**Kick-off: VTOL fixed-wing uncrewed aircraft**

Survey and inspection contractors order aircraft from us one at a time. They work from farm tracks and clearings where there is no runway, over distances that a hovering machine can't cover. They need an electric uncrewed aircraft that takes off and lands vertically and cruises on a fixed wing. We expect to build 20 a year.

**Payload.** 3 kg, up to 160 x 110 mm in plan and 100 mm tall, on four M4 screws at the corners of a 75 mm square. It looks straight down through a clear view at least 50 mm across. It draws up to 100 W at 36 to 52 V and needs a data lead. Customers swap payloads in the field, with the aircraft fully rigged.

**Flight**
- Range of 50 km at 70 km/h or faster, with payload.
- Vertical thrust of at least 1.5 times take-off weight.
- Pull-up of 4.5 g with payload.

**Size and mass**
- 19 kg ready to fly, without payload.
- Span no more than 4 m.
- Taken apart, no piece longer than 3.2 m, to travel in a van.

**Ground**
- Touchdown at 2 m/s with payload, without damage.
- On its landing gear, no propeller comes within 100 mm of the ground.
- One action from outside must cut all propulsion while the avionics stay live.

**Environment.** Air from -10 to 45 °C, parked in full sun, wet grass, a light shower.

**Our shop.** We build small airframes in short runs. We have no moulds and no laminating room, and the largest free-form piece that our machines can make is 600 mm long. Two fitters do all the assembly, so worn or broken pieces must come off with hand tools.

Please come back with a layout, the load cases, and a straight verdict on each target above.

**Design reasoning**

## What the brief fixes

Without laminating, the shells will be heavier than the brief hopes. I therefore size for 25 kg with payload (245 N), not 22 kg.

| Case | Working | Result |
|---|---|---|
| Hover | 245 N / 4 rotors | 61 N each |
| Full vertical thrust | rotor rating | 105 N each |
| Payload in pull-up | 3 kg x 9.81 x 4.5 | 132 N |
| Touchdown | ½ x 25 kg x (2 m/s)² | 50 J |

## Rising and cruising

| Option | At the brief's limits | Verdict |
|---|---|---|
| Multicopter | 50 km at 70 km/h is 43 min at 2.7 kW, or 1.9 kWh: 7 kg of batteries | Too heavy |
| Tilting front rotors | An 813 mm rotor tilted forward on a boom 358 mm up reaches 48 mm below ground, so a landing with a stuck tilt breaks it | Rejected |
| Four fixed lift rotors and a pusher | Carries idle rotors in cruise, but has no tilt joints | Chosen |

The rotors stand at x ±1,010 and y ±925 mm. In plan their discs miss the canard's leading edge by about 8 mm and overlap the wing's trailing edge by about 18 mm. They hang under the pods, because a rotor above the rear pod would sweep through the fin that stands there.

## Canard or tailplane

With a tailplane, only the wing would hold each boom. The front rotor would then be 1,362 mm ahead of the front wing saddle, and 105 N there gives 143 N m. A canard also holds the boom at x 522. The boom's weakest section ahead of it is the 20 mm cable hole at x 561: 105 N x 449 mm = 47 N m, about 45 MPa on the net section of the 50.8 x 0.8 tube.

The canard must stall before the wing, so the wing's incidence falls from 3° at the root to -3.5° at the tip. The batteries lie over the canard's spar, which puts the centre of gravity an estimated 55 mm ahead of the neutral point. The payload sits almost at the centre of gravity, so changing it barely moves the balance.

## Spars

At full lift, each boom's 210 N divides into about 98 N on the canard and 112 N on the wing.

- **Main spar, 28.6 x 1.4 aluminium:** 112 N x 853 mm / 774 mm³ = 123 MPa, even without help from the skins. In the pull-up the outer wing alone gives 95 N x 1,221 mm / 774 mm³ = 150 MPa. The inner wing's lift must still be added, and may call for a thicker wall.
- **Canard spar, 25 x 22 carbon:** 98 N x 821 mm / 614 mm³ = 131 MPa. The canard's shell slides on it, so I count on the spar alone. Aluminium of this size would weigh 560 g against 320 g.
- **Outer wing joiner, 25.4 x 1.2:** 95 N in the pull-up x 328 mm / 527 mm³ = 59 MPa.
- **Outer spar, 12.7 x 0.9, beyond the joiner:** 61 N x 249 mm / 92 mm³ = 165 MPa.

## Nylon that grows beside tubes that don't

A canard half is 798 mm long and grows about 0.09 mm per kelvin. Locked at both ends, it would load the boom. Each half is therefore locked at its root by a tongue and a screw, and its tip slides on a dowel in a 6 mm recess. At 70 °C in the sun it has grown 4.4 mm. The hinge rods have end play for the same reason. The shells of wings and fins, though, are bonded to aluminium spars, which they would outgrow by up to about 4 mm a side: those bonds must be proved or made to slide.

## Torque needed and torque given

Rotor power is the ideal induced power at a figure of merit of 0.7. Hinge moments are at 100 km/h with a coefficient of 0.35. The pusher assumes a lift-to-drag ratio of 10 and 65% propeller efficiency.

| Axis | Needed, N m | Rated / peak, N m |
|---|---|---|
| Lift rotor, hover at 2,300 rpm | 2.5 | 3 / 4.5 |
| Lift rotor, 105 N at 3,100 rpm | 4.2 | 3 / 4.5, for seconds |
| Pusher, 80 km/h at 5,000 rpm | 1.6 | 2 / 3 |
| Elevator | 0.53 | 0.67 / 2 |
| Aileron | 0.34 | 0.67 / 2 |
| Rudder | 0.21 | 0.33 / 1 |

All five motors drive directly and run in their own bearings. Each lift motor hangs on a 7.94 mm plate: 105 N x 62 mm / 357 mm³ = 18 MPa at the saddle's face. Servo arms and horns are equally long, so surface and servo turn alike.

## Legs that spring

Each leg is a 14 x 8 glass-epoxy tube in a fairing. Its 12.5 J share over about 50 mm of travel means a 500 N peak. At a 244 mm lever and a section modulus of 241 mm³, that is about 510 MPa, roughly two thirds of the tube's strength. If two legs took it all, √2 x 510 = 720 MPa would come close to breaking them, so a tilted touchdown may need a bigger tube. Two screws release a leg.

## Pieces and how we make them

At 20 a year, no shape repays a mould. Sintering gives skins with their ribs, bosses and cable ways in one piece, but each length must stay under 600 mm and let its powder out. Lengths that stay together are bonded, most of them over laps.

| Family | Material | Process |
|---|---|---|
| Fuselage, wing, canard, fins, control surfaces, pods, pylons, leg fairings | PA12 | Sintered, painted |
| Booms, main and rear spars, longerons | 6061-T6 | Drawn tube, sawn; main spar bent, booms drilled |
| Joiners, outer and fin spars | 7075-T6 | Drawn tube, sawn |
| Saddles | 6061-T6 | Milled |
| Motor plates, firewall | 6061-T6 | Laser-cut, drilled |
| Spinner, pitot, spar plugs | 6061-T6 | Turned |
| Trays, bulkheads | Plywood | Laser-cut |
| Hinge rods | 304 stainless | Sawn |
| Canard spar, leg tubes | Carbon; glass-epoxy | Bought, cut to length |

Motors, controllers, propellers, servos, batteries, avionics, connectors and wheels are bought.

## Power and cables

Two 6-cell packs in series give 44.4 V and 27 Ah, or 1.2 kWh, which also suits the payload's supply. Hover takes about 60 A: 4 x 604 W at the shafts / 0.9 motor efficiency / 44.4 V. Motor current passes a 150 A fuse and an arming plug on the left, just behind the nose cone. The avionics and the payload are fed ahead of both.

Front motor leads run through the canard and rear ones through the wing. Connectors with two 40 A contacts part where wing, canard and booms come off; a lift motor draws 38 A at most.

## Assembly and service

1. Fit out and bond the fuselage; add the legs.
2. Push in the left canard half with its spar, and lock it.
3. Bring the left boom up to the spar's end, with its tail on a trestle. Then slide the right canard half onto the spar, lock it, and add the right boom.
4. Lower the centre wing onto its pilots and screw it down.
5. Plug on the outer wings and fins, with one screw each.
6. Fit propellers, nose, payload, batteries and hatches.

The payload comes out below on its tray, after two hatch screws and six tray screws.

## Verdicts

| Target | Verdict |
|---|---|
| 19 kg without payload | **Missed:** estimated 21.6 kg, plus more than 1 kg of cables |
| Payload size, screws, view, supply, data | Met: opening 190 x 124 mm, 129 mm high inside, pane 64 x 56 mm clear, 44 V at 3 A, data lead |
| Payload swap while rigged | Met: tray and payload, 103 mm tall, leave under a belly about 230 mm up |
| 50 km at 70 km/h | To be tested: 0.78 kWh left after 4 min of hover and a 20% reserve, at 1.05 kW, gives about 60 km at 80 km/h |
| Thrust 1.5 times weight | To be tested: 420 / 245 = 1.7, and still 1.6 if the cables bring it to 26 kg. In 45 °C air, 3,100 rpm then gives only 1.49, a miss, so the rotors must turn faster |
| 4.5 g pull-up | Not shown: the main spar's sum comes first, then a proof load |
| Span 4 m | Met: 3.5 m |
| Pieces under 3.2 m | Met: a boom with its rotors parked is 2.83 m |
| Touchdown at 2 m/s | To be tested by dropping, level and tilted |
| Propellers 100 mm off the ground | Met standing, missed at touchdown: with payload, the legs sag by 61 N x 50 mm / 500 N = 6 mm, so the pusher has 357 - 228.5 - 6 = 122 mm. At touchdown it has about 78 mm for a moment, so the autopilot must park it level before landing, for which its motor needs a Hall sensor like the lift motors' |
| One action cuts propulsion | Met: arming plug, with the avionics fed ahead of it. But a hand must reach it between turning discs 1,037 mm apart, so it needs a pull that ends clear of them |
| -10 to 45 °C | To be tested; the sliding fits are sized for it, the spar bonds of wings and fins aren't |
| Light shower, wet grass | To be tested: gasket and drains, but not sealed; the belly hatch still needs a gasket |
| Free-form pieces within 600 mm | Met: the longest is 582 mm |
| Worn or broken pieces come off with hand tools | Partly missed: wings, canard, fins, legs, motors and servos do, but pods and pylons are bonded to the booms, and the arming and battery sockets, rangefinder and satellite receiver to their shells. Screws must replace that glue, and the pods must be split to clear the motor saddles. Still to be worked out: where the pods part, what the screws hold in, as the booms' 0.8 mm wall is too thin to tap, and how a canard pylon passes the tip dowel's load to the boom without glue |

Weak spots of the design as it stands:

- The excess mass is the price of printed nylon shells and aluminium tubes. I know no cheap cure, so I ask the buyer: will about 23 kg without payload do? Reworked at 26 kg, the load cases worked out so far, a tilted touchdown aside, ask for no bigger part: 64 N and 2.6 N m a rotor in hover, 52 J at touchdown with about 520 MPa in the legs, and 172 MPa in the outer spar in the pull-up. The range falls to about 56 km.
- When the canard stalls, the outer wing is already at an estimated 92% of its greatest lift. If it stalled first, the aircraft could drop onto someone, so the autopilot must start the lift rotors before the canard stalls. The speed for that rises in turns and pull-ups, and must be found in test flights over empty ground.
- All five drives at their peaks draw 197 A, above the fuse's rating, and a blown fuse would stop every motor in the air. I therefore set the autopilot to allow more than the packs' steady 5 C x 27 Ah = 135 A for 5 s at most. For the next 30 s it holds the total to 135 A, by throttling back the pusher first and the rotors next. Over such a cycle the fuse carries √((5 x 197² + 30 x 135²) / 35), or about 145 A, against its 150 A. That 3% is too little in a hot bay, so it needs a larger fuse or a lower limit.
- The longerons slide in two of their three bulkheads, so they line these up but add almost no stiffness.

The model that follows still has glued pods, pylons, sockets and sensors, and the speed at which the lift rotors start isn't set. I won't release it until both are put right, the open points above are settled and the buyer has accepted the mass.

design.py (build123d, millimetres) builds the pieces and their assembly, and ends with product, the parts list, where each made piece names the folder of its shop programs. Its other words: joins: how the copies of a body hold; rolls: how it runs on the floor; cables: drawn only; order: each copy with the way it comes from, and how far; show: about six seconds of the product at work; along: threaded on before the wire is fixed; carries: the load of its use; yearly: how many are made in a year; spec: the ratings, loads, sizes and flows of such a product; tools: tool points with their payload; balances: it walks, flies, swims or balances. Part 1 of 4:

FILE: design.py
"""Canard lift-plus-cruise VTOL aircraft: four lift rotors on two booms, a pusher and six control surfaces.

x points to the nose, y to the left wing, z up; x = 0 lies midway between the rotors.
"""
import math
from bisect import bisect
from functools import cache
from typing import NamedTuple

from build123d import *



class Panel(NamedTuple):
    """A straight-tapered flying surface with a four-digit NACA section."""
    root: tuple  # y, leading edge x and z, chord
    tip: tuple
    thick: float
    camber: float
    incidence: tuple  # at root and tip


class Tube(NamedTuple):
    d: float
    wall: float

    @property
    def bore(self):
        return self.d - 2 * self.wall


class Tray(NamedTuple):
    x0: float
    x1: float
    half: float
    z: float
    screw_x: tuple
    screw_y: float


class Dsub(NamedTuple):
    """A D-sub shell size of IEC 60807: its lengths along the flange."""
    flange: float
    holes: float
    rear: float
    poles: float  # between the two power contacts


class Servo(NamedTuple):
    length: float
    width: float
    up: float  # case above and below the ears' underside
    down: float
    ears: float  # length over the ears
    holes: tuple  # their pitch along and across
    axis: float  # from the nearer end
    arm: float  # the arm's and the horn's radius
    link: float  # the pushrod, from ball to ball


class Surface(NamedTuple):
    """A hinged control surface, in its panel's coordinates."""
    panel: Panel
    span: tuple
    hinge: float  # share of the chord
    horn: float  # y of the linkage
    pin: tuple  # y of the hinge bore's open and blind end
    servo: Servo
    travel: float


# Fits
GLUE, SLIP, SEAM = 0.15, 0.2, 0.3  # gaps a side in printed pieces: bonded, sliding, round a cover
ON_TUBE, IN_TUBE = 0.2, 0.25  # play across a machined seat that goes on or in a drawn tube

# Flying surfaces
SKIN, RIB, TRAIL, COLLAR = 0.8, 1.2, 1.6, 1.6  # skin, rib, trailing edge, wall round a spar
# The wing is washed out toward its tips, so that the canard stalls first and the ailerons last
CENTRE_WING = Panel((0, -8, 442, 515), (965, -316, 419, 308), 0.125, 0.02, (3, 1.5))
OUTER_WING = Panel(CENTRE_WING.tip, (1750, -598, 401, 105), 0.125, 0.02, (CENTRE_WING.incidence[1], -3.5))
CANARD = Panel((104, 624, 321, 303), (902, 596, 313, 230), 0.14, 0.025, (2.5, 2.5))
FIN = Panel((0, -710, 0, 254), (520, -879, 0, 151), 0.11, 0, (0, 0))
BREAK_Y, FIN_Z = CENTRE_WING.tip[0], 397
WING_JOINTS, OUTER_JOINT, CANARD_JOINT, LAP = (325, 645), 1260, 500, 8  # bonded laps between the printed lengths
# Stringers keep the upper skins from buckling in a 4.5 g pull-up: height, and shares of the chord
INNER_STRINGERS, BAY_STRINGERS = (8, (0.2, 0.28, 0.36, 0.44, 0.52, 0.6, 0.68, 0.76)), (5, (0.2, 0.42, 0.52, 0.74))
OUTER_STRINGERS, CANARD_STRINGERS = (5, (0.42, 0.53)), (6, (0.2, 0.45, 0.56))
END_RIB = 3  # the ribs that take a boom or a dowel

# Spars
MAIN_SPAR, JOINER, LIGHT_SPAR, CANARD_SPAR = Tube(28.575, 1.4), Tube(25.4, 1.2), Tube(12.7, 0.9), Tube(25, 1.5)
SPAR_APEX, SPAR_WAY, SPAR_BEND, SPAR_END = Vector(-168, 0, 442.6), Vector(-0.252, 1, -0.0216), 180, 960
REAR_SHIFT, REAR_SPAR_Y = Vector(-112, 0, -2.3), (12, 945)
JOINER_Y, OUTER_SPAR_LENGTH, BUSH_LENGTH = (820, 1172), 400, 30
CANARD_SPAR_X, CANARD_SPAR_Z, CANARD_SPAR_END = 522, 317, 934
FIN_SPAR_X, FIN_SPAR_SWEEP, FIN_SPAR_RUN = -795, 10, (-64, 380)
PLUG_LENGTH, PLUG_FLANGE, BUSH_D, BUSH_BORE = 20, 2, JOINER.bore - IN_TUBE, LIGHT_SPAR.d + ON_TUBE
FIN_PLUG_FLANGE, FIN_PLUG_CONE = 4, 2  # the cone finds the boom's lower hole
KEY, KEY_R, KEY_DEPTH = (4, 12), 7.5, 6.5  # the pin that keeps the canard's spar from turning in its saddle
DOWEL_D, DOWEL_LENGTH = 8, 30
TONGUE, TONGUE_LEAD = (14, 10, 30), 2  # the locking tongue of outer wing and canard: wide, high, long
# The canard's shell grows with heat and its spar doesn't: each half is locked at its root, and its tip slides in a recess of the pylon
CANARD_TONGUE_AT, TIP_TRAVEL, TIP_PLAY, TIP_RIM, TIP_DOWEL_LENGTH = Vector(452, CANARD.root[0], 319), 6, 1.2, 1.2, 40

# Connectors
SHELL_A, SHELL_B = Dsub(39.1, 33.3, 27.5, 13.8), Dsub(53, 47, 41.3, 27.8)
FLANGE_WIDTH, REAR_WIDTH, FLANGE_SEAT, FLANGE_T, TERMINALS = 12.5, 10.7, 4, 1, 14  # the seat and the terminals' ends count from the parting
POCKET_PLAY = 0.7  # a side; the plug floats by 0.5 on its bushes
FLANGE_SCREW, JACK_SCREW = (2.2, 6.5), (2, 5)
JACK_POST = (4, 2 * (FLANGE_SEAT - FLANGE_T))  # across flats, long; the socket at the canard's tip hangs on its leads, and is screwed to two of them on its plug
MAIN_PLUG, MAIN_PLUG_DEPTH, MAIN_POLES = (40, 18), 20, 22  # QS10, for the batteries and the arming loop

# Control surfaces
STANDARD = Servo(40.4, 20, 10, 26.7, 54.5, (49.5, 10), 10.1, 21, 68)  # the standard 40 x 20 servo case
MINI = Servo(35, 15, 8, 21, 49, (43, 8), 8, 18, 64)  # the 35 x 15 case
AILERON = Surface(OUTER_WING, (1040, 1600), 0.72, 1070, (BREAK_Y, 1612), STANDARD, 20)
ELEVATOR = Surface(CANARD, (220, 800), 0.72, 262, (CANARD.tip[0], 208), STANDARD, 20)
RUDDER = Surface(FIN, (28, 470), 0.74, 42, (0, 482), MINI, 25)
HINGE_D, HINGE_BORE, HINGE_GAP, END_GAP, KNUCKLE = 3, 3.3, 0.8, 2, 7
HINGE_END_PLAY, HINGE_BOSSES = 3.5, (16, 18)  # the panel shrinks onto its steel rod in the cold; the bosses at the bore's open and blind end
HINGE_BUSH, BUSH_ENDS = (6, 6), (-1.6, -1.3)  # across and long; the facing ends of the panel's and the surface's bush, beside the horn
KEEPER, KEEPER_SUNK = (4.2, 9.5), 4.8  # the screw that shuts each hinge bore
COVER, EAR, ARM, HORN, BALL_WIDTH, ROD_END = 1.5, 2.5, 4, 3, 6, 21

# Fuselage rows: x, half width, bottom, top, fullness
FUSELAGE = [(-780, 38, 318, 397, 2.3), (-666, 62, 274, 414, 2.5), (-555, 82, 241, 430, 2.6), (-430, 94, 235, 446, 2.7),
            (-200, 100, 235, 466, 2.7), (100, 100, 236, 472, 2.7), (500, 100, 238, 472, 2.6), (720, 96, 246, 468, 2.4),
            (900, 82, 263, 450, 2.2), (1050, 57, 286, 416, 2), (1160, 27, 312, 370, 2), (1216, 6, 329, 341, 2)]
TAIL_X, TIP_X, TIP_Z, THRUST_Z = FUSELAGE[0][0], FUSELAGE[-1][0], 335, 357
NOSE_JOINT, FRONT_JOINT, REAR_JOINT = 720, 300, -250  # joints between the printed lengths
WALL, LIP, LIP_INSIDE, FRAME, FRAME_DEPTH, PLY = 1, 16, 3.2, 1.5, 7, 3
BULKHEAD_INSET, BULKHEAD_RING = 2.3, 19
WING_SEAT, HATCH = (-545, 10, 404), (319, 612, 428)  # from x, to x, sill height
WING_BOLTS, WING_BOLT_Y = ((-135, 70), (-350, 60)), 72  # x and screw length
WING_SLEEVE, ENGAGED, WING_PILOT = Tube(11.112, 2), 10, 9  # a sleeve takes each screw's preload; the rear pair stands out, and guides the wing down
WASHERS = {5: (15, 5.3, 1), 6: (18, 6.4, 1.6)}  # ISO 7093: across, bore, thick. They cover sleeve and boss, and so hold the wing
HATCH_SILL, HATCH_HALF, HATCH_GRIP, HATCH_SCREW_X = 20, 74, 37, (HATCH[0] + 7, HATCH[1] - 7)
FINGER_GRIP = (40, 64, 433.4, 445.4)  # a pocket in each flank of the hatch: long, floor's y, from and to z
GASKET, GASKET_GROOVE = (2, 7, 3), 2  # from the opening to its inner and outer edge, thick; the groove squeezes it by a third
WING_OPENINGS, DRAIN_D, DRAIN_X = (60, 54), 5, (-300, -210, -120, 155, 230, 350)  # half widths, front and rear; drains in the keel
RIM, SEAT_RIM, SEAT_CORNER = 3, 40, 30  # the rims of hatch and wing seat carry the fuselage's twist round those openings
LONGERON, LONGERON_Y, LONGERON_Z = Tube(9.525, 0.9), 82, 362
LONGERON_OVER = 6  # its ends slide in nose and rear bulkhead as the shell grows with heat
# The batteries lie over the canard's spar. That puts the centre of gravity at x 26, with or without payload, about 55 ahead of the neutral point
BATTERY, BATTERY_X, STRAP_X, STRAP = (210, 60, 90), 365, (432, 512), (20, 1.5)
BATTERY_TRAY, TRAY_BEAM = Tray(BATTERY_X + 1, 577, 73, 334, (410, 548), 65), (3, 24)
# The payload stands on a tray that is screwed under the bay's sill, and looks down through the belly hatch
PAYLOAD_X, PAYLOAD_OPENING, PAYLOAD_HOLES, SILL_Z, SILL_T = 20, (190, 124), 75, 272, 2.5
PAYLOAD_TRAY = Tray(PAYLOAD_X - 107, PAYLOAD_X + 107, 74, SILL_Z, (PAYLOAD_X - 80, PAYLOAD_X, PAYLOAD_X + 80), 68.5)
BELLY, BELLY_GRIP, PANE, PANE_Z, PANE_LAP = (PAYLOAD_X - 124, PAYLOAD_X + 124), 32, (74, 66, 2), 240, 5
PAYLOAD_SOCKET_AT = Vector(PAYLOAD_X + 108, -35, 290)
SHELF_Z, SHELF_T, BATTERY_PLUG_X, BATTERY_PLUG_Y = 405, 3, 351, 45  # it stops the batteries, and holds their sockets
FUSE, FUSE_BODY, FUSE_HOLES = (41, 12, 0.8), (16, 8), 30  # the MIDI strip fuse of ISO 8820-5
HOLDER_AT, HOLDER, HOLDER_HOLES, HOLDER_EAR, FUSE_SEAT = Vector(386, 0, 256), (52, 24, 10), 64, 5, 14  # its holder, with two steel studs
EYE_D, EYE_X, EYE_Y, EYE_Z = 24, (-135, 20, 170), 78, 315  # eyes on the ring frames, which hold the cables
# The power board lies under the batteries, the regulator board ahead of the autopilot
BOARD, BOARD_AT, BOARD_HOLES, BOARD_RADIUS = (90, 124, 2), Vector(460, 0, 264), (78, 112), 4
BOARD_PORTS = {"plus": (-33, 34), "minus": (-33, 8), "arming out": (-4, 34), "arming back": (30, 8), "feed": (30, 46), "payload": (30, 34), "amperes": (8, 56),
               "left rear": (-14, 10), "left front": (-14, -4), "cruise": (-14, -18), "right front": (-14, -32), "right rear": (-14, -46)}
BOARD_TERMINALS, TERMINAL_PINS = ("plus", "minus", "arming out", "arming back"), (6, 2.54, 1.5)  # press-fit M8, 250 A: pins a row, their pitch and holes
REGULATORS, REGULATORS_AT, REGULATOR_HOLES = (100, 100, 1.6), Vector(-332, 0, 262), (90, 90)
REGULATOR_PORTS = {"front": (28, 35), "rear": (4, 35), "autopilot supply": (-24, 35),  # these three on both sides
                   "feed": (28, 44.5), "amperes": (10, 44.5), "cruise": (-24, 44.5), "pulses": (-22, -44.5)}
DRIVES, DRIVE_HOLE, DRIVE_PITCH = ("left rear", "left front", "cruise", "right front", "right rear"), 4.5, 7.2  # the XT60 socket of each drive
AVIONICS_AT, AVIONICS_TRAY, DAMPER_GRID = Vector(-466, 0, 335), (100, 104), (70, 82)
DAMPER, DAMPER_NECK, DAMPER_LIP = 15, 6.5, (9, 2)  # hollow silicone balls, on which the tray swings at 25 Hz, below the rotors' speed
AUTOPILOT, RADIO, AIRSPEED, RECEIVER, RANGEFINDER = (85, 45, 20), (54, 32, 13), (30, 20, 11), (50, 50, 15), (35, 21, 13)
SENSOR_X, RANGEFINDER_Z, RADIO_Z, AIRSPEED_Z = 665, 249, 420, 300
RECEIVER_AT = Vector(940, 0, 430)  # in the nose, which keeps its compass away from the motors' current
SWITCH_AT, ARMING_AT = Vector(698, 95, 335), Vector(660, 95, 386)  # switch and arming plug are reached from the nose
STATIC_AT, STATIC_PORT = Vector(-40, 98, 335), (10, 1.6, 3, 14)  # one on each side: head across and thick, tail across and long
PITOT_CONE = (4, 12, 15)  # across tip and base, long
PITOT_SHANK, PITOT_RELIEF, PITOT_TAIL, PITOT_BORE = (6, 10), (4.6, 2), (3, 18), 1.6  # across, and how far back
FIREWALL, FIREWALL_SCREWS, FIREWALL_TONGUE, CRUISE_ESC_Z = 4.76, 44, (40, 222), 268
CRUISE_SLOT, CRUISE_SLOT_Z = (22, 9), 325.5  # the cruise controller's leads and their XT60 plug pass it, before its grommet goes in

# Legs
# The glass-epoxy tube inside each fairing is the spring: a landing at 2 m/s with the payload bends it by 50, to 510 MPa, two thirds of its strength
LEG_X, LEG_FOOT, LEG_SPLAY, LEG_TUBE = (548, -410), (305, 32), 43, Tube(14, 3)
LEG_TUBE_RUN, LEG_TOP, LEG_SECTIONS = (22, 385), 332, ((26, 18), (38, 20))
LEG_FLANGE, LEG_SCREWS = (62, 22, 5), 50  # the root flange, by which a leg is changed
LEG_WEBS, LEG_PLATE = ((-22, 1.5, 312), (0, 3.5, 328), (22, 1.5, 312)), 2.5  # cross webs at each pair of legs: x, thick, top
WHEEL_D, WHEEL_WIDTH, AXLE_Y, AXLE_D, AXLE_LENGTH, AXLE_SUNK, FOOT_LENGTH = 64, 24, 310.5, 6, 40, 15, 25

# Booms; pod rows run from the boom toward the pod's nose, about the rotor's axis
BOOM, BOOM_Y, BOOM_Z, BOOM_END, ROTOR_X = Tube(50.8, 0.8), 925, 358, 948, 1010
FRONT_POD = [(-235, 26.8, -26.8, 26.8, 2), (-190, 28, -28, 28, 2), (-130, 42, -33, 35, 2.2), (-60, 62, -40, 44, 2.4), (0, 68, -38, 48, 2.5),
             (50, 65, -34, 47, 2.4), (98, 51, -28, 38, 2.2), (129, 32, -19, 24, 2), (144, 14, -9, 11, 2), (147, 5, -3, 4, 2)]
REAR_POD = [(-360, 26.8, -26.8, 26.8, 2), (-310, 28, -28, 31, 2.3), (-220, 34, -31, 36, 2.8), (-120, 50, -36, 37.5, 3), (-40, 64, -40, 38, 3),
            (20, 67, -40, 38, 3), (68, 58, -37, 36, 2.8), (100, 41, -30, 29, 2.4), (116, 18, -14, 14, 2), (119, 5, -4, 4, 2)]
POD_WALL, POD_OPENING, SKIRT_D, PLATE_Z = 1.2, 38, 114, -46
POD_KEEL = [(PLATE_Z, -132, -30, 19), (-24, -170, -30, 20)]  # pylon rows: it fairs the motor's mount
PLATE_T, PLATE_HUB, PLATE_BORE, PLATE_ARM, PLATE_FILLET = 7.94, 54, 20, 14, 8
MOUNT_T, MOUNT_SCREWS, MOUNT_THREAD = 30, (18, 20), 9  # the saddle at each end of a boom, to which the motor's plate is screwed
MOUNT_X, MOUNT_DROP = BOOM_END - ROTOR_X - MOUNT_T / 2, -PLATE_Z - PLATE_T
SADDLE_X, SADDLE_SCREWS, SADDLE_HOLE_Y, PAD_Z = (-352, -560), (45, 30), 11, 399
SADDLE_BORE, SADDLE_THREAD, LEAD_IN, SADDLE_SLEEVE = BOOM.d + ON_TUBE, 12, 0.3, Tube(9.525, 1.7)
SADDLE_RING, SADDLE_WIDTH, SADDLE_T, SADDLE_FILLET, HANGER_T, HANGER_DROP = 54.6, 34, 15, 7, 30, 57
# A pin through each saddle into the boom sets its station and roll. Those of wing and motor saddles stand out as pilots
PIN_D, PIN_PLAY, PIN_FOOT, PINS = 5, 0.1, 23, {"Wing pin": 28, "Mount pin": 20, "Canard pin": 8}
# Pylon rows: z, tail x, nose x, half width
WING_PYLON = [(366, -668, -240, 21.5), (PAD_Z, -602, -312, 21)]
CANARD_PYLON = [(283, 366, 560, 11), (287, 348, 580, 18), (297, 328, 593, 21.5), (350, 222, 606, 21.5)]
PYLON_PORT_X, CANARD_PORT_X, FIN_PORT_X, PYLON_PORT_D, PORT_D, FIN_PORT_D = -455, 561, -830, 25, 20, 10  # cable ways
CANARD_DOWEL_X, CANARD_ROOT_X, FIN_DOWEL_X = (425, 405), 578, -865  # dowels at root and tip, and the root's connector

# Drives
LIFT_MOTOR_D, LIFT_MOTOR_H, LIFT_PCD, HUB_PCD, HUB_PILOT, HUB_D, HUB_T, HUB_WASHER = 107.5, 36, 40, 23, 10, 40, 10, 1.9
ROTOR_D, PUSHER_D, ROTOR_PARK, PUSHER_PARK = 813, 457, 3, 11
CRUISE_MOTOR_D, CRUISE_MOTOR_H, CRUISE_PCD, CRUISE_SHAFT, PUSHER_HUB = 50, 60, 30, 8, 20
SPINNER, SPINNER_NOSE, SPINNER_HOLE = (28, 30, 15), (4, 8, 30), (3, 23)  # diameter, length, thread; tip, shoulder, radius; cross hole and its height
ESC, ESC_HOLES, ESC_EAR = (66, 38, 19), 76, 3
# Blade rows: share of the radius, chord, pitch angle, thickness, rise
LIFT_BLADE = [(0.036, 22, 2, 6, 0), (0.11, 36, 14, 7, -1), (0.2, 62, 24, 7, -3), (0.32, 76, 20, 6, -3), (0.5, 68, 14, 5, -2),
              (0.7, 54, 10, 4, -1), (0.9, 38, 8, 2.5, 0), (1, 22, 7, 1.5, 1)]
PUSHER_BLADE = [(0.04, 22, 10, 12, 0), (0.16, 28, 36, 11, 0), (0.32, 37, 34, 8, 0), (0.55, 39, 22, 5.5, 0), (0.8, 32, 16, 3.5, 0), (0.94, 23, 13, 2, 0), (1, 12, 12, 1, 0)]

LEFT, RIGHT = SIDES = (1, -1)
SIDE_NAME = {LEFT: "Left", RIGHT: "Right"}
X, Y, Z = Vector(1, 0, 0), Vector(0, 1, 0), Vector(0, 0, 1)
FAR = 2000
SUBTRACT, INTERSECT = Mode.SUBTRACT, Mode.INTERSECT
ON = (Align.CENTER, Align.CENTER, Align.MIN)
UNDER = (Align.CENTER, Align.CENTER, Align.MAX)


# ---------------------------------------------------------------- plain solids and places

def block(x0=-FAR, x1=FAR, y0=-FAR, y1=FAR, z0=-FAR, z1=FAR):
    return Solid.make_box(x1 - x0, y1 - y0, z1 - z0, Plane((x0, y0, z0)))


def pad(length, width, z0, z1):
    return block(-length / 2, length / 2, -width / 2, width / 2, z0, z1)


def rod(a, b, d):
    a, b = Vector(a), Vector(b)
    return Solid.make_cylinder(d / 2, (b - a).length, Plane(a, z_dir=b - a))


def post(d, z0, z1):
    return Solid.make_cylinder(d / 2, z1 - z0, Plane((0, 0, z0)))


def funnel(d, lead):
    """The lead-in at the mouth of a hole that runs down from z = 0."""
    return Solid.make_cone(d / 2 - 0.5, d / 2 + lead + 0.5, lead + 1, Plane((0, 0, -lead - 0.5)))


def slot(length, width, z0, z1):
    with BuildPart() as prism:
        with BuildSketch(Plane.XY.offset(z0)):
            SlotOverall(length, width)
        extrude(amount=z1 - z0)
    return prism.part


def frame(origin, z=Z, x=None):
    """A place whose z runs along z, with its x as near to x as can be."""
    z = Vector(z).normalized()
    x = Vector(x) if x is not None else X if abs(z.X) < 0.9 else Z
    return Plane(origin, x_dir=x - z * x.dot(z), z_dir=z).location


def flipped(v, side):
    return Vector(v.X, side * v.Y, v.Z)


def sided(place, side):
    """The same place on that side of the aircraft."""
    p = Plane(place)
    return frame(flipped(p.origin, side), flipped(p.z_dir, side), flipped(p.x_dir, side))


def both(*places):
    return [sided(p, side) for side in SIDES for p in places]


def handed(part, side):
    return part if side == LEFT else mirror(part, Plane.XZ)


def grid(dx, dy):
    return [Pos(i * dx / 2, j * dy / 2) for i in (-1, 1) for j in (-1, 1)]


def circle_of(d, start=45):
    return [Rot(0, 0, start + 90 * k) * Pos(d / 2, 0) for k in range(4)]


INSERT_LENGTH = {3: 6, 4: 8, 5: 10, 6: 10}


def insert_boss(d):
    return post(2 * d + 3, -INSERT_LENGTH[d] - 4.5, 0)


def insert_hole(d, above=0.5):
    return post(d + 1, -INSERT_LENGTH[d] - 3, above)


# ---------------------------------------------------------------- lofted hulls

def eased(rows, x):
    """The row at x, on curves that pass through the given rows and never overshoot them."""
    k = min(max(bisect([r[0] for r in rows], x) - 1, 0), len(rows) - 2)

    def slope(i, c):
        p, q = ((rows[j + 1][c] - rows[j][c]) / (rows[j + 1][0] - rows[j][0]) for j in (max(i - 1, 0), min(i, len(rows) - 2)))
        return 2 * p * q / (p + q) if p * q > 0 else 0

    h = rows[k + 1][0] - rows[k][0]
    t = (x - rows[k][0]) / h
    return [(1 + 2 * t) * (1 - t) ** 2 * rows[k][c] + t * (1 - t) ** 2 * h * slope(k, c)
            + t * t * (3 - 2 * t) * rows[k + 1][c] + t * t * (t - 1) * h * slope(k + 1, c) for c in range(1, len(rows[0]))]


def hull_quarter(rows, x, side, up, inset=0.0):
    """The poles of one quarter of the ring at x, from the keel or crown to the widest line."""
    row, ahead = eased(rows, x), eased(rows, x + 0.1)
    half, low, high = (v + way * inset * math.hypot(1, (w - v) / 0.1) for v, w, way in zip(row, ahead, (-1, 1, -1)))
    full = (2 ** (-1 / row[3]) - 0.5) / 0.375
    return [Vector(x, side * half * u, (low + high + up * (high - low) * w) / 2) for u, w in ((0, 1), (full, 1), (1, full), (1, 0))]


def hull_shoulder(rows, x, side, up):
    """The middle of that quarter, and the outward normal there."""
    middle = lambda p: (p[0] + p[1] * 3 + p[2] * 3 + p[3]) / 8
    p = hull_quarter(rows, x, side, up)
    return middle(p), (middle(hull_quarter(rows, x + 0.1, side, up)) - middle(p)).cross(p[3] + p[2] - p[1] - p[0]).normalized() * (side * up)


def hull_ring(rows, x, inset=0.0):
    return Wire([Edge.make_bezier(*hull_quarter(rows, x, side, up, inset)[::side * up]) for side, up in ((1, 1), (1, -1), (-1, -1), (-1, 1))])


def hull(rows, x0, x1, inset=0.0, step=45):
    """The hull from x0 to x1, or what lies so far inside it, lofted through rings that stand closer where its width changes fast."""
    xs, run = [x0 + (x1 - x0) * k / 800 for k in range(801)], [0]
    halves = [eased(rows, x)[0] for x in xs]
    for a, b in zip(halves, halves[1:]):
        run.append(run[-1] + math.hypot(xs[1] - xs[0], 1.5 * (b - a)))
    count = max(round(run[-1] / step), 2)
    return Solid.make_loft([hull_ring(rows, xs[bisect(run, run[-1] * k / count - 1e-6)], inset) for k in range(count + 1)])


def pylon_plan(z, tail, nose, half, inset=0.0):
    """A strut's outline: a round nose, straight flanks and a tapering tail."""
    tail, nose, half, end = tail + 2 * inset, nose - inset, half - inset, 2.5 - inset
    front, rear = nose - 1.5 * half, tail + 1.8 * half
    cap = Edge.make_bezier((front, -half, z), (nose - half / 2, -half, z), (nose + 0.6 * half, 0, z), (nose - half / 2, half, z), (front, half, z))
    flanks = [Edge.make_line((front, s * half, z), (rear, s * half, z)) for s in SIDES]
    tails = [Edge.make_bezier((rear, s * half, z), ((rear + tail) / 2, s * half, z), (tail, s * end, z)) for s in SIDES]
    return Wire([cap, flanks[0], tails[0], Edge.make_line((tail, end, z), (tail, -end, z)), tails[1], flanks[1]])


def pylon(rows, inset=0.0):
    return Solid.make_loft([pylon_plan(*row, inset) for row in rows], ruled=True)


# ---------------------------------------------------------------- aerofoils

def station(panel, y):
    t = (y - panel.root[0]) / (panel.tip[0] - panel.root[0])
    return [a + (b - a) * t for a, b in zip(panel.root[1:], panel.tip[1:])]


def half_depth(panel, y, f):
    shape = 0.2969 * f ** 0.5 - 0.126 * f - 0.3516 * f ** 2 + 0.2843 * f ** 3 - 0.1036 * f ** 4
    return 5 * panel.thick * station(panel, y)[2] * shape + TRAIL / 2 * f


def foil_point(panel, y, f, side=0, inset=0.0):
    """At the share f of the chord: the camber line (side 0), or the upper (1) or lower (-1) skin."""
    x, z, chord = station(panel, y)
    root, tip = (end[3] * math.tan(math.radians(angle)) for end, angle in zip((panel.root, panel.tip), panel.incidence))
    rise = 4 * chord * panel.camber * f * (1 - f) - f * (root + (tip - root) * (y - panel.root[0]) / (panel.tip[0] - panel.root[0]))
    point = Vector(x - f * chord, y, z + rise + side * half_depth(panel, y, f))
    if not inset:
        return point
    along = (foil_point(panel, y, f + 1e-6, side) - point).normalized()
    return point + Vector(-1.1 * along.Z, 0, along.X) * (side * inset)


def foil(panel, y, inset=0.0):
    """The section at y, or what lies so far inside it (outside, if negative): upper skin, trailing edge and lower skin."""
    def skin(side):
        steps, nose = [0, 0.12, 0.3, 0.52, 0.76, 1], foil_point(panel, y, 0) - X * (1.1 * inset)
        tail = 0.94 if inset > 0 else 1 - inset / station(panel, y)[2]
        at = lambda t: foil_point(panel, y, tail * t * t, side, inset) if t else nose
        return Edge.make_spline([at(t) for t in steps], [Z * (at(0.02).Z - nose.Z) * 50, (at(1) - at(0.999)) * 1000], parameters=steps, scale=False)

    upper, lower = skin(1), skin(-1)
    return Wire([upper, Edge.make_line(upper @ 1, lower @ 1), lower])


def blank(panel, y0, y1, inset=0.0):
    return Solid.make_loft([foil(panel, y0, inset), foil(panel, y1, inset)], ruled=True)


def main_line(y):
    return SPAR_APEX + SPAR_WAY * y


def rear_line(y):
    return main_line(y) + REAR_SHIFT


def canard_line(y):
    return Vector(CANARD_SPAR_X, y, CANARD_SPAR_Z)


def fin_line(y):
    return Vector(FIN_SPAR_X - y * math.tan(math.radians(FIN_SPAR_SWEEP)), y, 0)


def rib(panel, y, spars, end=0.86, shut=(), thick=RIB):
    """A rib with a collar for each spar (line, tube) and an oval window in each bay."""
    nose, _, chord = station(panel, y)
    edges = [nose - 0.05 * chord, *(line(y).X + s * (tube.d / 2 + 6) for line, tube in spars for s in (1, -1)), nose - end * chord]
    with BuildPart() as web:
        with BuildSketch(Plane((0, y, 0), x_dir=X, z_dir=-Y)):
            with Locations((nose - chord / 2, station(panel, y)[1])):
                Rectangle(chord + 100, 200)
            for bay, (a, b) in enumerate(zip(edges[::2], edges[1::2])):
                if bay in shut or a - b < 12:
                    continue
                middle = foil_point(panel, y, (nose - (a + b) / 2) / chord)
                shares = [((nose - middle.X + u * (a - b) / 2) / chord, math.sqrt(1 - u * u)) for u in (k / 10 for k in range(-9, 10))]
                high = min((half_depth(panel, y, f) - abs(foil_point(panel, y, f).Z - middle.Z) - 3) / s for f, s in shares)
                with Locations((middle.X, middle.Z)):
                    Ellipse((a - b) / 2, min(high, 0.45 * (a - b)), mode=SUBTRACT)
        extrude(amount=thick / 2, both=True)
        add([rod(line(y - 7), line(y + 7), tube.d + 2 * (SLIP + COLLAR)) for line, tube in spars])
    return web.part


def stringers(panel, y0, y1, sizes):
    high, shares = sizes
    blades = []
    for f in shares:
        a, b = (foil_point(panel, y, f, 1) for y in (y0, y1))
        corners = [a + Vector(u * SKIN / 2, 0, w) for u, w in ((-1, 1), (1, 1), (1, -SKIN - high), (-1, -SKIN - high))]
        blades.append(Solid.extrude(Face(Wire.make_polygon(corners)), b - a))
    return blades


def lap(panel, y, end):
    """The lip on a length's outer rib, back to that share of the chord. It sets the next length's incidence, whose skin is bonded over it."""
    lip = blank(panel, y - RIB / 2, y + LAP, SKIN + GLUE).cut(blank(panel, y - RIB, y + LAP + 1, 2 * SKIN + GLUE))
    return lip.cut(block(x1=foil_point(panel, y, end).X))


def past_lap(y):
    """Where the first rib stands in the length that begins at y."""
    return y + 2 * LAP


def spar_bore(line, y0, y1, tube):
    return rod(line(y0), line(y1), tube.d + 2 * GLUE)


def dowel_boss(d=DOWEL_D + 4):
    return post(d, -DOWEL_LENGTH / 2 - 2, DOWEL_LENGTH / 2 + 2)


def dowel_hole():
    return post(DOWEL_D + 2 * SLIP, -DOWEL_LENGTH / 2 - 0.2, DOWEL_LENGTH / 2 + 0.2)


def tongue_root():
    return pad(TONGUE[0] + 4, 40, -3, 8)


def tongue_boss():
    return pad(TONGUE[0] + 4, TONGUE[1] + 4, -TONGUE[2] - 2, 5)


def tongue_pocket():
    return pad(TONGUE[0] + 2 * SLIP, TONGUE[1] + 2 * SLIP, -TONGUE[2] - 0.5, 5)


def connector_boss(shell=SHELL_A, front=12):
    return pad(shell.flange + 5, FLANGE_WIDTH + 4.5, -12, front)


def connector_screws(place, plug=False, shell=SHELL_A):
    return [place * Rot(180 * plug, 0, 0) * Pos(s * shell.holes / 2, 0, FLANGE_T - FLANGE_SEAT) for s in SIDES]


def connector_seat(place, plug=False):
    """What bears the flange where it stands out of a slanted end face."""
    return place * Rot(180 * plug, 0, 0) * pad(SHELL_A.flange, FLANGE_WIDTH, -10, -FLANGE_SEAT + 1)


def connector_pocket(place, plug=False, shell=SHELL_A):
    """For the socket or the plug of a pair of D-sub connectors: room for flange and rear shell, and two pilot holes."""
    rooms = [pad(shell.flange + 2 * POCKET_PLAY, FLANGE_WIDTH + 2 * POCKET_PLAY, -FLANGE_SEAT, 10), pad(shell.rear + 2 * POCKET_PLAY, REAR_WIDTH + 2 * POCKET_PLAY, -16, 0)]
    return [place * Rot(180 * plug, 0, 0) * s for s in rooms] + [p * post(1.7, -7.5, 0) for p in connector_screws(place, plug, shell)]


def main_socket_boss():
    return pad(MAIN_PLUG[0] + 4, MAIN_PLUG[1] + 4, -MAIN_PLUG_DEPTH - 2, -1)


def main_socket_pocket(place):
    long, wide = MAIN_PLUG
    return [place * s for s in (pad(long + 2 * GLUE, wide + 2 * GLUE, -MAIN_PLUG_DEPTH, 10), pad(long - 5, wide - 5, -MAIN_PLUG_DEPTH - 3, 0))]


def sleeve_length(screw, d):
    return math.floor(screw - ENGAGED - WASHERS[d][2])


def sleeve_boss(sleeve, d):
    """A column round a sleeve whose top is z = 0, and a cup round its washer."""
    return [post(sleeve.d + 4, -80, 0), post(WASHERS[d][0] + 3.5, -4, 30)]


def sleeve_hole(sleeve, d):
    return [post(sleeve.d + 2 * GLUE, -80, 1), post(WASHERS[d][0] + 0.8, 0, 40)]


# ---------------------------------------------------------------- hinges and servo bays

def hinge_point(surface, y):
    return foil_point(surface.panel, y, surface.hinge)


def hinge_way(surface):
    return (hinge_point(surface, surface.span[1]) - hinge_point(surface, surface.span[0])).normalized()


def on_hinge(surface, y):
    return frame(hinge_point(surface, y), hinge_way(surface))


def knuckle_place(surface):
    return on_hinge(surface, sum(surface.span) / 2 + 20)


def cove(surface, grow=0.0):
    """The room in which the surface swings."""
    def outline(y):
        c, r = hinge_point(surface, y), half_depth(surface.panel, y, surface.hinge)
        reach, lip = r + HINGE_GAP + grow, 0.45 * r + 1.4 + grow
        high = math.sqrt(reach ** 2 - lip ** 2)
        corners = [c + Vector(u, 0, w) for u, w in ((lip, high), (lip, 40), (-150, 40), (-150, -40), (lip, -40), (lip, -high))]
        return Wire([*(Edge.make_line(a, b) for a, b in zip(corners, corners[1:])), Edge.make_three_point_arc(corners[-1], c + X * reach, corners[0])])

    return Solid.make_loft([outline(surface.span[0] - END_GAP - 1.5 * grow), outline(surface.span[1] + END_GAP + 1.5 * grow)], ruled=True)


def flap(surface, inset=0.0):
    """The surface's body: the tail of the section behind a round nose."""
    def outline(y):
        shares = [surface.hinge + ((0.95 if inset else 1) - surface.hinge) * k / 3 for k in range(4)]
        upper, lower = ([foil_point(surface.panel, y, f, s) - Z * (1.02 * s * inset) for f in shares] for s in (1, -1))
        nose = hinge_point(surface, y) + X * (half_depth(surface.panel, y, surface.hinge) - 1.02 * inset)
        return Wire([Edge.make_spline(upper), Edge.make_line(upper[-1], lower[-1]), Edge.make_spline(lower[::-1]), Edge.make_three_point_arc(lower[0], nose, upper[0])])

    return Solid.make_loft([outline(surface.span[0] + 1.5 * inset), outline(surface.span[1] - 1.5 * inset)], ruled=True)


def cover_z(servo):
    return -servo.width / 2 - COVER


def ear_y(servo):
    """From the arm's outer face to the underside of the ears."""
    return servo.up + 3.5 + ARM


def servo_middle(servo):
    return servo.link + servo.axis - servo.length / 2


@cache
def bay(surface):
    """The linkage's frame: y is the hinge, x points at the servo's axis, and the cover lies flush in the lower skin."""
    origin, y, middle = hinge_point(surface, surface.horn), hinge_way(surface), servo_middle(surface.servo)
    x = (X - y * y.X).normalized()
    z, centre = x.cross(y), origin + x * middle + y * 20
    nose, _, chord = station(surface.panel, centre.Y)
    skin = foil_point(surface.panel, centre.Y, (nose - centre.X) / chord, -1) - origin
    tilt = math.atan2(skin.dot(z), skin.dot(x)) - math.asin(cover_z(surface.servo) / math.hypot(skin.dot(x), skin.dot(z)))
    return frame(origin, z * math.cos(tilt) - x * math.sin(tilt), x * math.cos(tilt) + z * math.sin(tilt))


def bay_block(servo, grow, z0, z1, ends=0.0):
    middle, half = servo_middle(servo), servo.ears / 2 + 4 + grow
    return block(middle - half, middle + half, -18 - grow + ends, ear_y(servo) + servo.down + 14 + grow - ends, cover_z(servo) + z0, cover_z(servo) + z1)


def cover_screws(servo):
    return [frame((servo_middle(servo) + s * (servo.ears / 2 - 3), y, cover_z(servo)), -Z) for s in SIDES for y in (-13, ear_y(servo) + servo.down + 9)]


def servo_place(servo):
    return frame((servo.link, ear_y(servo), 0), -Y)


def servo_screws(servo):
    return [servo_place(servo) * Pos(servo.axis - servo.length / 2, 0, EAR) * p for p in grid(*servo.holes)]


def keeper_place(surface):
    """Its z points out of the hinge bore's open end."""
    way = hinge_way(surface) * math.copysign(1, surface.pin[0] - surface.pin[1])
    return frame(hinge_point(surface, surface.pin[0]) - way * KEEPER_SUNK, way)


def bush_places(surface):
    """The panel's and the surface's bush; z points out of each seat."""
    start = on_hinge(surface, surface.span[0])
    return [start * Pos(0, 0, BUSH_ENDS[0]), start * Pos(0, 0, BUSH_ENDS[1]) * Rot(180, 0, 0)]


def bush_seat():
    return post(HINGE_BUSH[0] + 0.2, -HINGE_BUSH[1], 0.2)


def hinge_walls(surface):
    """What stays solid inside a panel round its control surface: the cove's wall and the hinge rod's bearings."""
    y0, y1 = surface.span
    inner, outer = HINGE_BOSSES if surface.pin[1] > y1 else HINGE_BOSSES[::-1]
    return [cove(surface, SKIN), on_hinge(surface, y0) * post(HINGE_BUSH[0] + 4, -inner, 0), on_hinge(surface, y1) * post(KNUCKLE + 1, 0, outer),
            keeper_place(surface) * post(12, -KEEPER[1] - 5, KEEPER_SUNK + 3)]


def bay_walls(surface):
    servo = surface.servo
    return [bay(surface) * s for s in (bay_block(servo, 1.5, -6, COVER + 1.6), *(p * post(6.5, -9, 0) for p in cover_screws(servo)))]


def bay_cuts(surface):
    servo = surface.servo
    pilots = [p * post(1.7, -7.8, 0) for p in cover_screws(servo)]
    return [bay(surface) * s for s in (bay_block(servo, SEAM, -10, COVER), bay_block(servo, -3.2, 0, COVER + 2.5, 7), *pilots)]


def knuckle(surface):
    """The lug that bears the hinge rod at mid-span."""
    reach = half_depth(surface.panel, knuckle_place(surface).position.Y, surface.hinge) + HINGE_GAP + SKIN / 2
    return [knuckle_place(surface) * s for s in (post(KNUCKLE, -3, 3), block(0, reach, -2.5, 2.5, -3, 3))]


def hinge_cuts(surface):
    start, end = surface.pin
    past = math.copysign(3, start - end)
    bore = rod(hinge_point(surface, start + past), hinge_point(surface, end - math.copysign(HINGE_END_PLAY, past)), HINGE_BORE)
    return [bore, keeper_place(surface) * post(8.6, 0, KEEPER_SUNK + 3), bush_places(surface)[0] * bush_seat()]


# ---------------------------------------------------------------- where the fastenings lie, on the left side

BREAK = frame(main_line(BREAK_Y), SPAR_WAY)
BREAK_CONNECTOR = frame(main_line(BREAK_Y) + Vector(-46, 0, -1), SPAR_WAY)
BREAK_DOWEL = frame(rear_line(BREAK_Y), SPAR_WAY)
BREAK_TONGUE = frame(main_line(BREAK_Y) + Vector(-86, 0, -4), SPAR_WAY)
CANARD_TONGUE = frame(CANARD_TONGUE_AT, Y, -X)
LOCK_INSERT, CANARD_LOCK_INSERT = (p * frame((0, -TONGUE[1] / 2, -TONGUE[2] + 9), -Y) for p in (BREAK_TONGUE, CANARD_TONGUE))
LOCK_SCREW, CANARD_LOCK_SCREW = (p * Pos(0, 0, 8.5) for p in (LOCK_INSERT, CANARD_LOCK_INSERT))
PYLON_CONNECTOR = frame((PYLON_PORT_X, BOOM_Y, PAD_Z), -Z)
ROOT_CONNECTOR = Pos(-305, 63, WING_SEAT[2])
SADDLE_SEATS = [Pos(x, BOOM_Y + s * SADDLE_HOLE_Y, PAD_Z) for x in SADDLE_X for s in SIDES]
SADDLE_TOPS = [p * Pos(0, 0, sleeve_length(SADDLE_SCREWS[k // 2], 5)) for k, p in enumerate(SADDLE_SEATS)]
WING_INSERTS = [Pos(x, WING_BOLT_Y, WING_SEAT[2] - sunk) for (x, _), sunk in zip(WING_BOLTS, (0, WING_PILOT))]
WING_TOPS = [p * Pos(0, 0, sleeve_length(length, 6)) for p, (_, length) in zip(WING_INSERTS, WING_BOLTS)]
CANARD_ROOT_CONNECTOR = frame((CANARD_ROOT_X, CANARD.root[0], 323), Y)
CANARD_CONNECTOR = frame((CANARD_PORT_X, CANARD.tip[0] + TIP_TRAVEL - FLANGE_SEAT, 314.5), Y)
CANARD_DOWELS = [frame((CANARD_DOWEL_X[0], CANARD.root[0], 319), Y), frame((CANARD_DOWEL_X[1], CANARD.tip[0], 308), Y)]
HANGER_SCREW = frame(canard_line(BOOM_Y + SADDLE_WIDTH / 2), Y)
CANARD_PLUG = frame(canard_line(CANARD_SPAR_END + PLUG_FLANGE), Y, -Z)
FIN_PLACE = Pos(0, -BOOM_Y, FIN_Z) * Rot(90, 0, 0)  # the right fin, whose lower skin looks inboard
FIN_WAY = fin_line(1) - fin_line(0)
FIN_SPAR = frame(fin_line(0), FIN_WAY)
FIN_DOWEL = frame((FIN_DOWEL_X, 0, 0), FIN_WAY) * Pos(0, 0, 4)
FIN_SCREW = FIN_SPAR * frame((0, 0, FIN_SPAR_RUN[0] - FIN_PLUG_FLANGE - 3), -Z)
PODS = [Pos(ROTOR_X, 0, BOOM_Z), Pos(-ROTOR_X, 0, BOOM_Z) * Rot(0, 0, 180)]
PLATE = Pos(0, 0, PLATE_Z)
MOUNT_HOLES = [Pos(MOUNT_X, 0) * p for p in grid(*MOUNT_SCREWS)]
LEG = frame((0, *LEG_FOOT), (0, -math.sin(math.radians(LEG_SPLAY)), math.cos(math.radians(LEG_SPLAY))))
AXLE = frame((0, AXLE_Y, WHEEL_D / 2), Y)
AXLE_SEAT, AXLE_INSERT = AXLE * Pos(0, 0, -AXLE_SUNK), AXLE * frame((0, 0, -FOOT_LENGTH), -Z)
LEG_INSERTS = [frame((s * LEG_SCREWS / 2, 0, LEG_TOP), -Z) for s in SIDES]  # in the leg's frame
NOSE_SCREWS = [frame(*hull_shoulder(FUSELAGE, NOSE_JOINT + 6.5, side, up)) for side in SIDES for up in (1, -1)]
NOSE_INSERTS = [p * Pos(0, 0, -WALL - 0.3) for p in NOSE_SCREWS]
PITOT = frame((TIP_X, 0, TIP_Z), X)
HATCH_INSERTS = [Pos(x, 0, HATCH[2]) for x in HATCH_SCREW_X]
BATTERY_INSERTS, PAYLOAD_INSERTS = ([frame((x, s * tray.screw_y, tray.z), way) for x in tray.screw_x for s in SIDES] for tray, way in ((BATTERY_TRAY, Z), (PAYLOAD_TRAY, -Z)))
BELLY_INSERTS = [frame((x, 0, SILL_Z), -Z) for x in (BELLY[0] + 8, BELLY[1] - 8)]
PAYLOAD_SOCKET = frame(PAYLOAD_SOCKET_AT, -X, Y)
BATTERY_SOCKETS = [frame((BATTERY_PLUG_X, s * BATTERY_PLUG_Y, SHELF_Z), Z, Y) for s in SIDES]
FUSE_HOLDER = frame(HOLDER_AT, Z, Y)
FUSE_PLACE = FUSE_HOLDER * Pos(0, 0, FUSE_SEAT)
FUSE_INSERTS = [FUSE_HOLDER * Pos(s * HOLDER_HOLES / 2, 0) for s in SIDES]
BOARD_INSERTS, REGULATOR_INSERTS = ([Pos(at) * p for p in grid(*holes)] for at, holes in ((BOARD_AT, BOARD_HOLES), (REGULATORS_AT, REGULATOR_HOLES)))
DAMPERS = [Pos(AVIONICS_AT - Z * DAMPER) * p for p in grid(*DAMPER_GRID)]
AUTOPILOT_HOLES = grid(AUTOPILOT[0] - 10, AUTOPILOT[1] - 10)
TAIL = frame((TAIL_X, 0, THRUST_Z), -X, Z)  # z points aft, x up
FIREWALL_INSERTS = [TAIL * p for p in grid(FIREWALL_SCREWS, FIREWALL_SCREWS)]
CRUISE_GROMMET = TAIL * frame((CRUISE_SLOT_Z - THRUST_Z, 0, 0), Z, Y)
CRUISE_ESC = Pos(CRUISE_ESC_Z - THRUST_Z, 0, FIREWALL)
ESC_EARS = [Pos(s * ESC_HOLES / 2, 0) for s in SIDES]
SWITCH, ARMING, STATIC_PORTS = frame(SWITCH_AT, Y), frame(ARMING_AT, Y), both(frame(STATIC_AT, Y))
BULKHEAD_X = (NOSE_JOINT + LIP, FRONT_JOINT + LIP, REAR_JOINT - LIP)  # their outer faces
NOSE_UNITS = [(RADIO, RADIO_Z), (AIRSPEED, AIRSPEED_Z)]


# ---------------------------------------------------------------- fuselage

def ring_frame(x):
    rim = Wire.make_polygon([(x, -120, 200), (x, 120, 200), (x, 120, 500), (x, -120, 500)])
    return Solid.extrude(Face(rim, [hull_ring(FUSELAGE, x, FRAME_DEPTH)]), X * FRAME).moved(Pos(-FRAME / 2, 0))


def bulkhead_seat(x, way):
    """The rebate in a lip's end, which faces that way along x."""
    return Solid.extrude(Face(hull_ring(FUSELAGE, x, BULKHEAD_INSET - GLUE)).moved(Pos(way, 0)), X * (-way * (PLY + 1)))


def well(x0, x1, z, grow=0.0):
    return block(x0 - grow, x1 + grow, -120, 120, z - 1.5 * grow, 500)


def opening(x0, x1, half, z0, z1, radius=6):
    with BuildPart() as prism:
        with BuildSketch(Plane(((x0 + x1) / 2, 0, z0))):
            RectangleRounded(x1 - x0, 2 * half, radius)
        extrude(amount=z1 - z0)
    return prism.part


def drains():
    return [Pos(x, 0) * post(DRAIN_D, 225, 245) for x in DRAIN_X]


def cable_eyes(x):
    eye = rod((x - 2, EYE_Y, EYE_Z), (x + 2, EYE_Y, EYE_Z), EYE_D + 4).fuse(block(x - 1.5, x + 1.5, EYE_Y, 110, EYE_Z - 6, EYE_Z + 6))
    return [handed(eye.cut(rod((x - 3, EYE_Y, EYE_Z), (x + 3, EYE_Y, EYE_Z), EYE_D)), side) for side in SIDES]


def leg_sockets(x):
    """Three cross webs with a sleeve for each leg tube, a plate that braces it fore and aft, and a seat for the leg's flange."""
    seat = [slot(LEG_FLANGE[0] + 4, LEG_FLANGE[1] + 4, LEG_TOP - 16, LEG_TOP + 2.5), *(p * insert_boss(3) for p in LEG_INSERTS)]
    sleeve = post(LEG_TUBE.d + 7, LEG_TOP, LEG_TUBE_RUN[1] + 3)
    plate = pad(2 * LEG_WEBS[-1][0], LEG_PLATE, LEG_TOP, LEG_TUBE_RUN[1] - 5)
    webs = [block(x + dx - thick / 2, x + dx + thick / 2, z1=top).cut(rod((x - 30, 0, 280), (x + 30, 0, 280), 56)) for dx, thick, top in LEG_WEBS]
    return [*webs, *(p * s for p in both(Pos(x, 0) * LEG) for s in (*seat, sleeve, plate))]


def leg_bores(x):
    seat = [slot(LEG_FLANGE[0] + 2 * SEAM, LEG_FLANGE[1] + 2 * SEAM, LEG_TOP - 30, LEG_TOP), *(p * insert_hole(3) for p in LEG_INSERTS)]
    bore = [post(LEG_TUBE.d + 2 * GLUE, LEG_TOP - 1, LEG_TUBE_RUN[1] + 0.5), frame((0, 0, LEG_TOP), -Z) * funnel(LEG_TUBE.d + 2 * GLUE, 0.8)]
    return [p * s for p in both(Pos(x, 0) * LEG) for s in seat + bore]


def wing_bracket(place):
    """A boss for a wing screw's insert, which rises to the seat, on a gusset from the side wall."""
    (x, y, z), seat = place.position, WING_SEAT[2]
    wall = math.copysign(105, y)
    gusset = Face(Wire.make_polygon([(x - 2, y, seat), (x - 2, y, z - 14), (x - 2, wall, z - 40), (x - 2, wall, seat)]))
    return [place * post(WING_SLEEVE.d + 7, -INSERT_LENGTH[6] - 4.5, seat - z), Solid.extrude(gusset, X * 4)]


def make_nose_cone():
    room = hull(FUSELAGE, NOSE_JOINT - 1, TIP_X - 18, WALL, step=25).cut(Pos(RECEIVER_AT) * pad(36, 28, 0, 50))
    with BuildPart() as nose:
        add(hull(FUSELAGE, NOSE_JOINT, TIP_X, step=25))
        add([room, PITOT * insert_hole(6), PITOT * post(6.4, -20, 0), *(p * post(3.4, -3, 1) for p in NOSE_SCREWS)], mode=SUBTRACT)
    return nose.part


def hatch_outline(grow, z0, z1):
    """The hatch's opening, grown by so much all round."""
    return opening(HATCH[0] + HATCH_SILL - grow, HATCH[1] - HATCH_SILL + grow, HATCH_HALF + grow, z0, z1, 6 + grow)

def battery_bay():
    """What stays solid round the batteries: two beams under their tray, the shelf behind them, the hatch's sill, and posts for fuse holder and power board."""
    (thick, deep), z = TRAY_BEAM, BATTERY_TRAY.z
    beams = [block(x - thick / 2, x + thick / 2, -110, 110, z - deep, z) for x in BATTERY_TRAY.screw_x]
    shelf = [block(HATCH[0], BATTERY_X, -110, 110, SHELF_Z - SHELF_T, SHELF_Z), block(BATTERY_X - SHELF_T, BATTERY_X, -110, 110, SHELF_Z - 16, SHELF_Z - 1)]
    bosses = [p * insert_boss(d) for d, places in ((3, BATTERY_INSERTS), (4, HATCH_INSERTS)) for p in places]
    posts = [p * post(2 * d + 3, -30, 0) for d, places in ((3, BOARD_INSERTS), (4, FUSE_INSERTS)) for p in places]
    return [*beams, *shelf, *bosses, *posts, *(p * main_socket_boss() for p in BATTERY_SOCKETS), well(*HATCH, WALL), well(HATCH[0] - WALL, HATCH[1] + WALL, HATCH[2] - RIM)]


def battery_bay_cuts():
    holes = [p * insert_hole(d) for d, places in ((3, BATTERY_INSERTS + BOARD_INSERTS), (4, HATCH_INSERTS + FUSE_INSERTS)) for p in places]
    return [well(*HATCH), hatch_outline(0, HATCH[2] - RIM - 1, HATCH[2] + 1), *holes, *(s for p in BATTERY_SOCKETS for s in main_socket_pocket(p))]


def make_front_fuselage():
    """It bears the canard, the front legs, the batteries and the power board, and ends in the nose cone's lip."""
    frames = [ring_frame(BATTERY_TRAY.screw_x[0]), ring_frame(630), *leg_sockets(LEG_X[0]), *battery_bay()]
    bosses = [rod(canard_line(-110), canard_line(110), CANARD_SPAR.d + 3.5), *(p * dowel_boss() for p in both(CANARD_DOWELS[0])), *(p * post(9, -12, 0) for p in NOSE_SCREWS)]
    pads = [*(p * connector_boss() for p in both(CANARD_ROOT_CONNECTOR)), ARMING * main_socket_boss(), ARMING * pad(MAIN_PLUG[0] + 4, MAIN_PLUG[1] + 4, -2, 8),
            SWITCH * post(16, -3, 4), Pos(SENSOR_X, 0) * pad(RANGEFINDER[0] + 4, RANGEFINDER[1] + 4, 200, RANGEFINDER_Z)]
    spar_way = [rod(canard_line(-120), canard_line(120), CANARD_SPAR.d + 2 * GLUE), *(p * funnel(CANARD_SPAR.d + 2 * GLUE, 0.8) for p in both(frame(canard_line(CANARD.root[0]), Y)))]
    seats = [bulkhead_seat(BULKHEAD_X[0], 1), *spar_way, *leg_bores(LEG_X[0]), *main_socket_pocket(ARMING), SWITCH * post(8.3, -5, 5), SWITCH * post(11, 0, 5)]
    holes = [p * dowel_hole() for p in both(CANARD_DOWELS[0])] + [p * insert_hole(3, 1) for p in NOSE_INSERTS] + [s for p in both(CANARD_ROOT_CONNECTOR) for s in connector_pocket(p)]
    window = Pos(SENSOR_X, 0) * pad(RANGEFINDER[0] - 7, RANGEFINDER[1] - 7, 200, RANGEFINDER_Z + 1)  # for the rangefinder
    locks = [*(p * tongue_boss() for p in both(CANARD_TONGUE)), *(p * post(12, 0, 60) for p in both(CANARD_LOCK_INSERT))]
    holes += [*(p * tongue_pocket() for p in both(CANARD_TONGUE)), *(p * s for p in both(CANARD_LOCK_SCREW) for s in (post(4.5, -10, 1), post(8.2, 0, 60)))]
    with BuildPart() as room:
        add([hull(FUSELAGE, FRONT_JOINT - 1, NOSE_JOINT - 4, WALL), hull(FUSELAGE, NOSE_JOINT - 8, NOSE_JOINT + LIP + 1, LIP_INSIDE)])
        add(frames + bosses + pads + locks, mode=SUBTRACT)
    with BuildPart() as shell:
        add(hull(FUSELAGE, FRONT_JOINT, NOSE_JOINT))
        add([hull(FUSELAGE, NOSE_JOINT - 1, NOSE_JOINT + LIP, WALL + SLIP), *(handed(blank(CANARD, 70, CANARD.root[0]), s) for s in SIDES)])
        add([room.part, *seats, *holes, window, *drains(), *battery_bay_cuts()], mode=SUBTRACT)
    return shell.part


def payload_bay():
    """What stays solid round the belly's opening: the sill with its bosses, and the stand of the payload's socket."""
    bosses = [p * insert_boss(d) for d, places in ((3, PAYLOAD_INSERTS), (4, BELLY_INSERTS)) for p in places]
    stand = PAYLOAD_SOCKET * block(-SHELL_A.flange / 2 - 2.5, SHELL_A.flange / 2 + 2.5, -9, PAYLOAD_SOCKET_AT.Z - SILL_Z, -12, -FLANGE_SEAT)
    return [block(BELLY[0] - 1.5, BELLY[1] + 1.5, -120, 120, 200, SILL_Z + SILL_T), *bosses, stand]


def payload_bay_cuts():
    long, wide = PAYLOAD_OPENING
    holes = [p * insert_hole(d) for d, places in ((3, PAYLOAD_INSERTS), (4, BELLY_INSERTS)) for p in places]
    return [block(*BELLY, -120, 120, 200, SILL_Z), opening(PAYLOAD_X - long / 2, PAYLOAD_X + long / 2, wide / 2, SILL_Z - 1, SILL_Z + SILL_T + 1, 10), *holes, *connector_pocket(PAYLOAD_SOCKET)]


def make_centre_fuselage():
    """The payload bay, open below, and the front of the wing's seat, with a lip at each end."""
    (_, seat_end, seat), (head, _, tail, _) = WING_SEAT, STATIC_PORT
    frames = [*(s for x in EYE_X for s in (ring_frame(x), *cable_eyes(x))), well(REAR_JOINT - 2 * LIP, seat_end + 1.5 * WALL, seat - RIM), *payload_bay()]
    bosses = [*(s for p in both(WING_INSERTS[0]) for s in wing_bracket(p)), *(p * post(head + 4, -3, 4) for p in STATIC_PORTS)]
    wells = [well(*WING_SEAT), well(REAR_JOINT - 2 * LIP, REAR_JOINT, seat - RIM - 0.5)]
    openings = [opening(REAR_JOINT - 60, seat_end - SEAT_RIM, WING_OPENINGS[0], seat - RIM - 1, seat + 1, SEAT_CORNER), *drains(), *payload_bay_cuts()]
    seats = [bulkhead_seat(BULKHEAD_X[1], 1), bulkhead_seat(BULKHEAD_X[2], -1), *(p * s for p in STATIC_PORTS for s in (post(head + 2 * GLUE, 0, 5), post(tail + 2 * GLUE, -5, 1)))]
    holes = [p * insert_hole(6) for p in both(WING_INSERTS[0])]
    with BuildPart() as room:
        add([hull(FUSELAGE, REAR_JOINT + 4, FRONT_JOINT - 4, WALL, 110), *(hull(FUSELAGE, x - LIP - 1, x + LIP + 1, LIP_INSIDE) for x in (REAR_JOINT, FRONT_JOINT))])
        add([*frames, *bosses], mode=SUBTRACT)
    with BuildPart() as shell:
        add(hull(FUSELAGE, REAR_JOINT, FRONT_JOINT, step=110))
        add([hull(FUSELAGE, REAR_JOINT - LIP, REAR_JOINT + 1, WALL + GLUE), hull(FUSELAGE, FRONT_JOINT - 1, FRONT_JOINT + LIP, WALL + GLUE)])
        add([room.part, *wells, *openings, *seats, *holes], mode=SUBTRACT)
    return shell.part
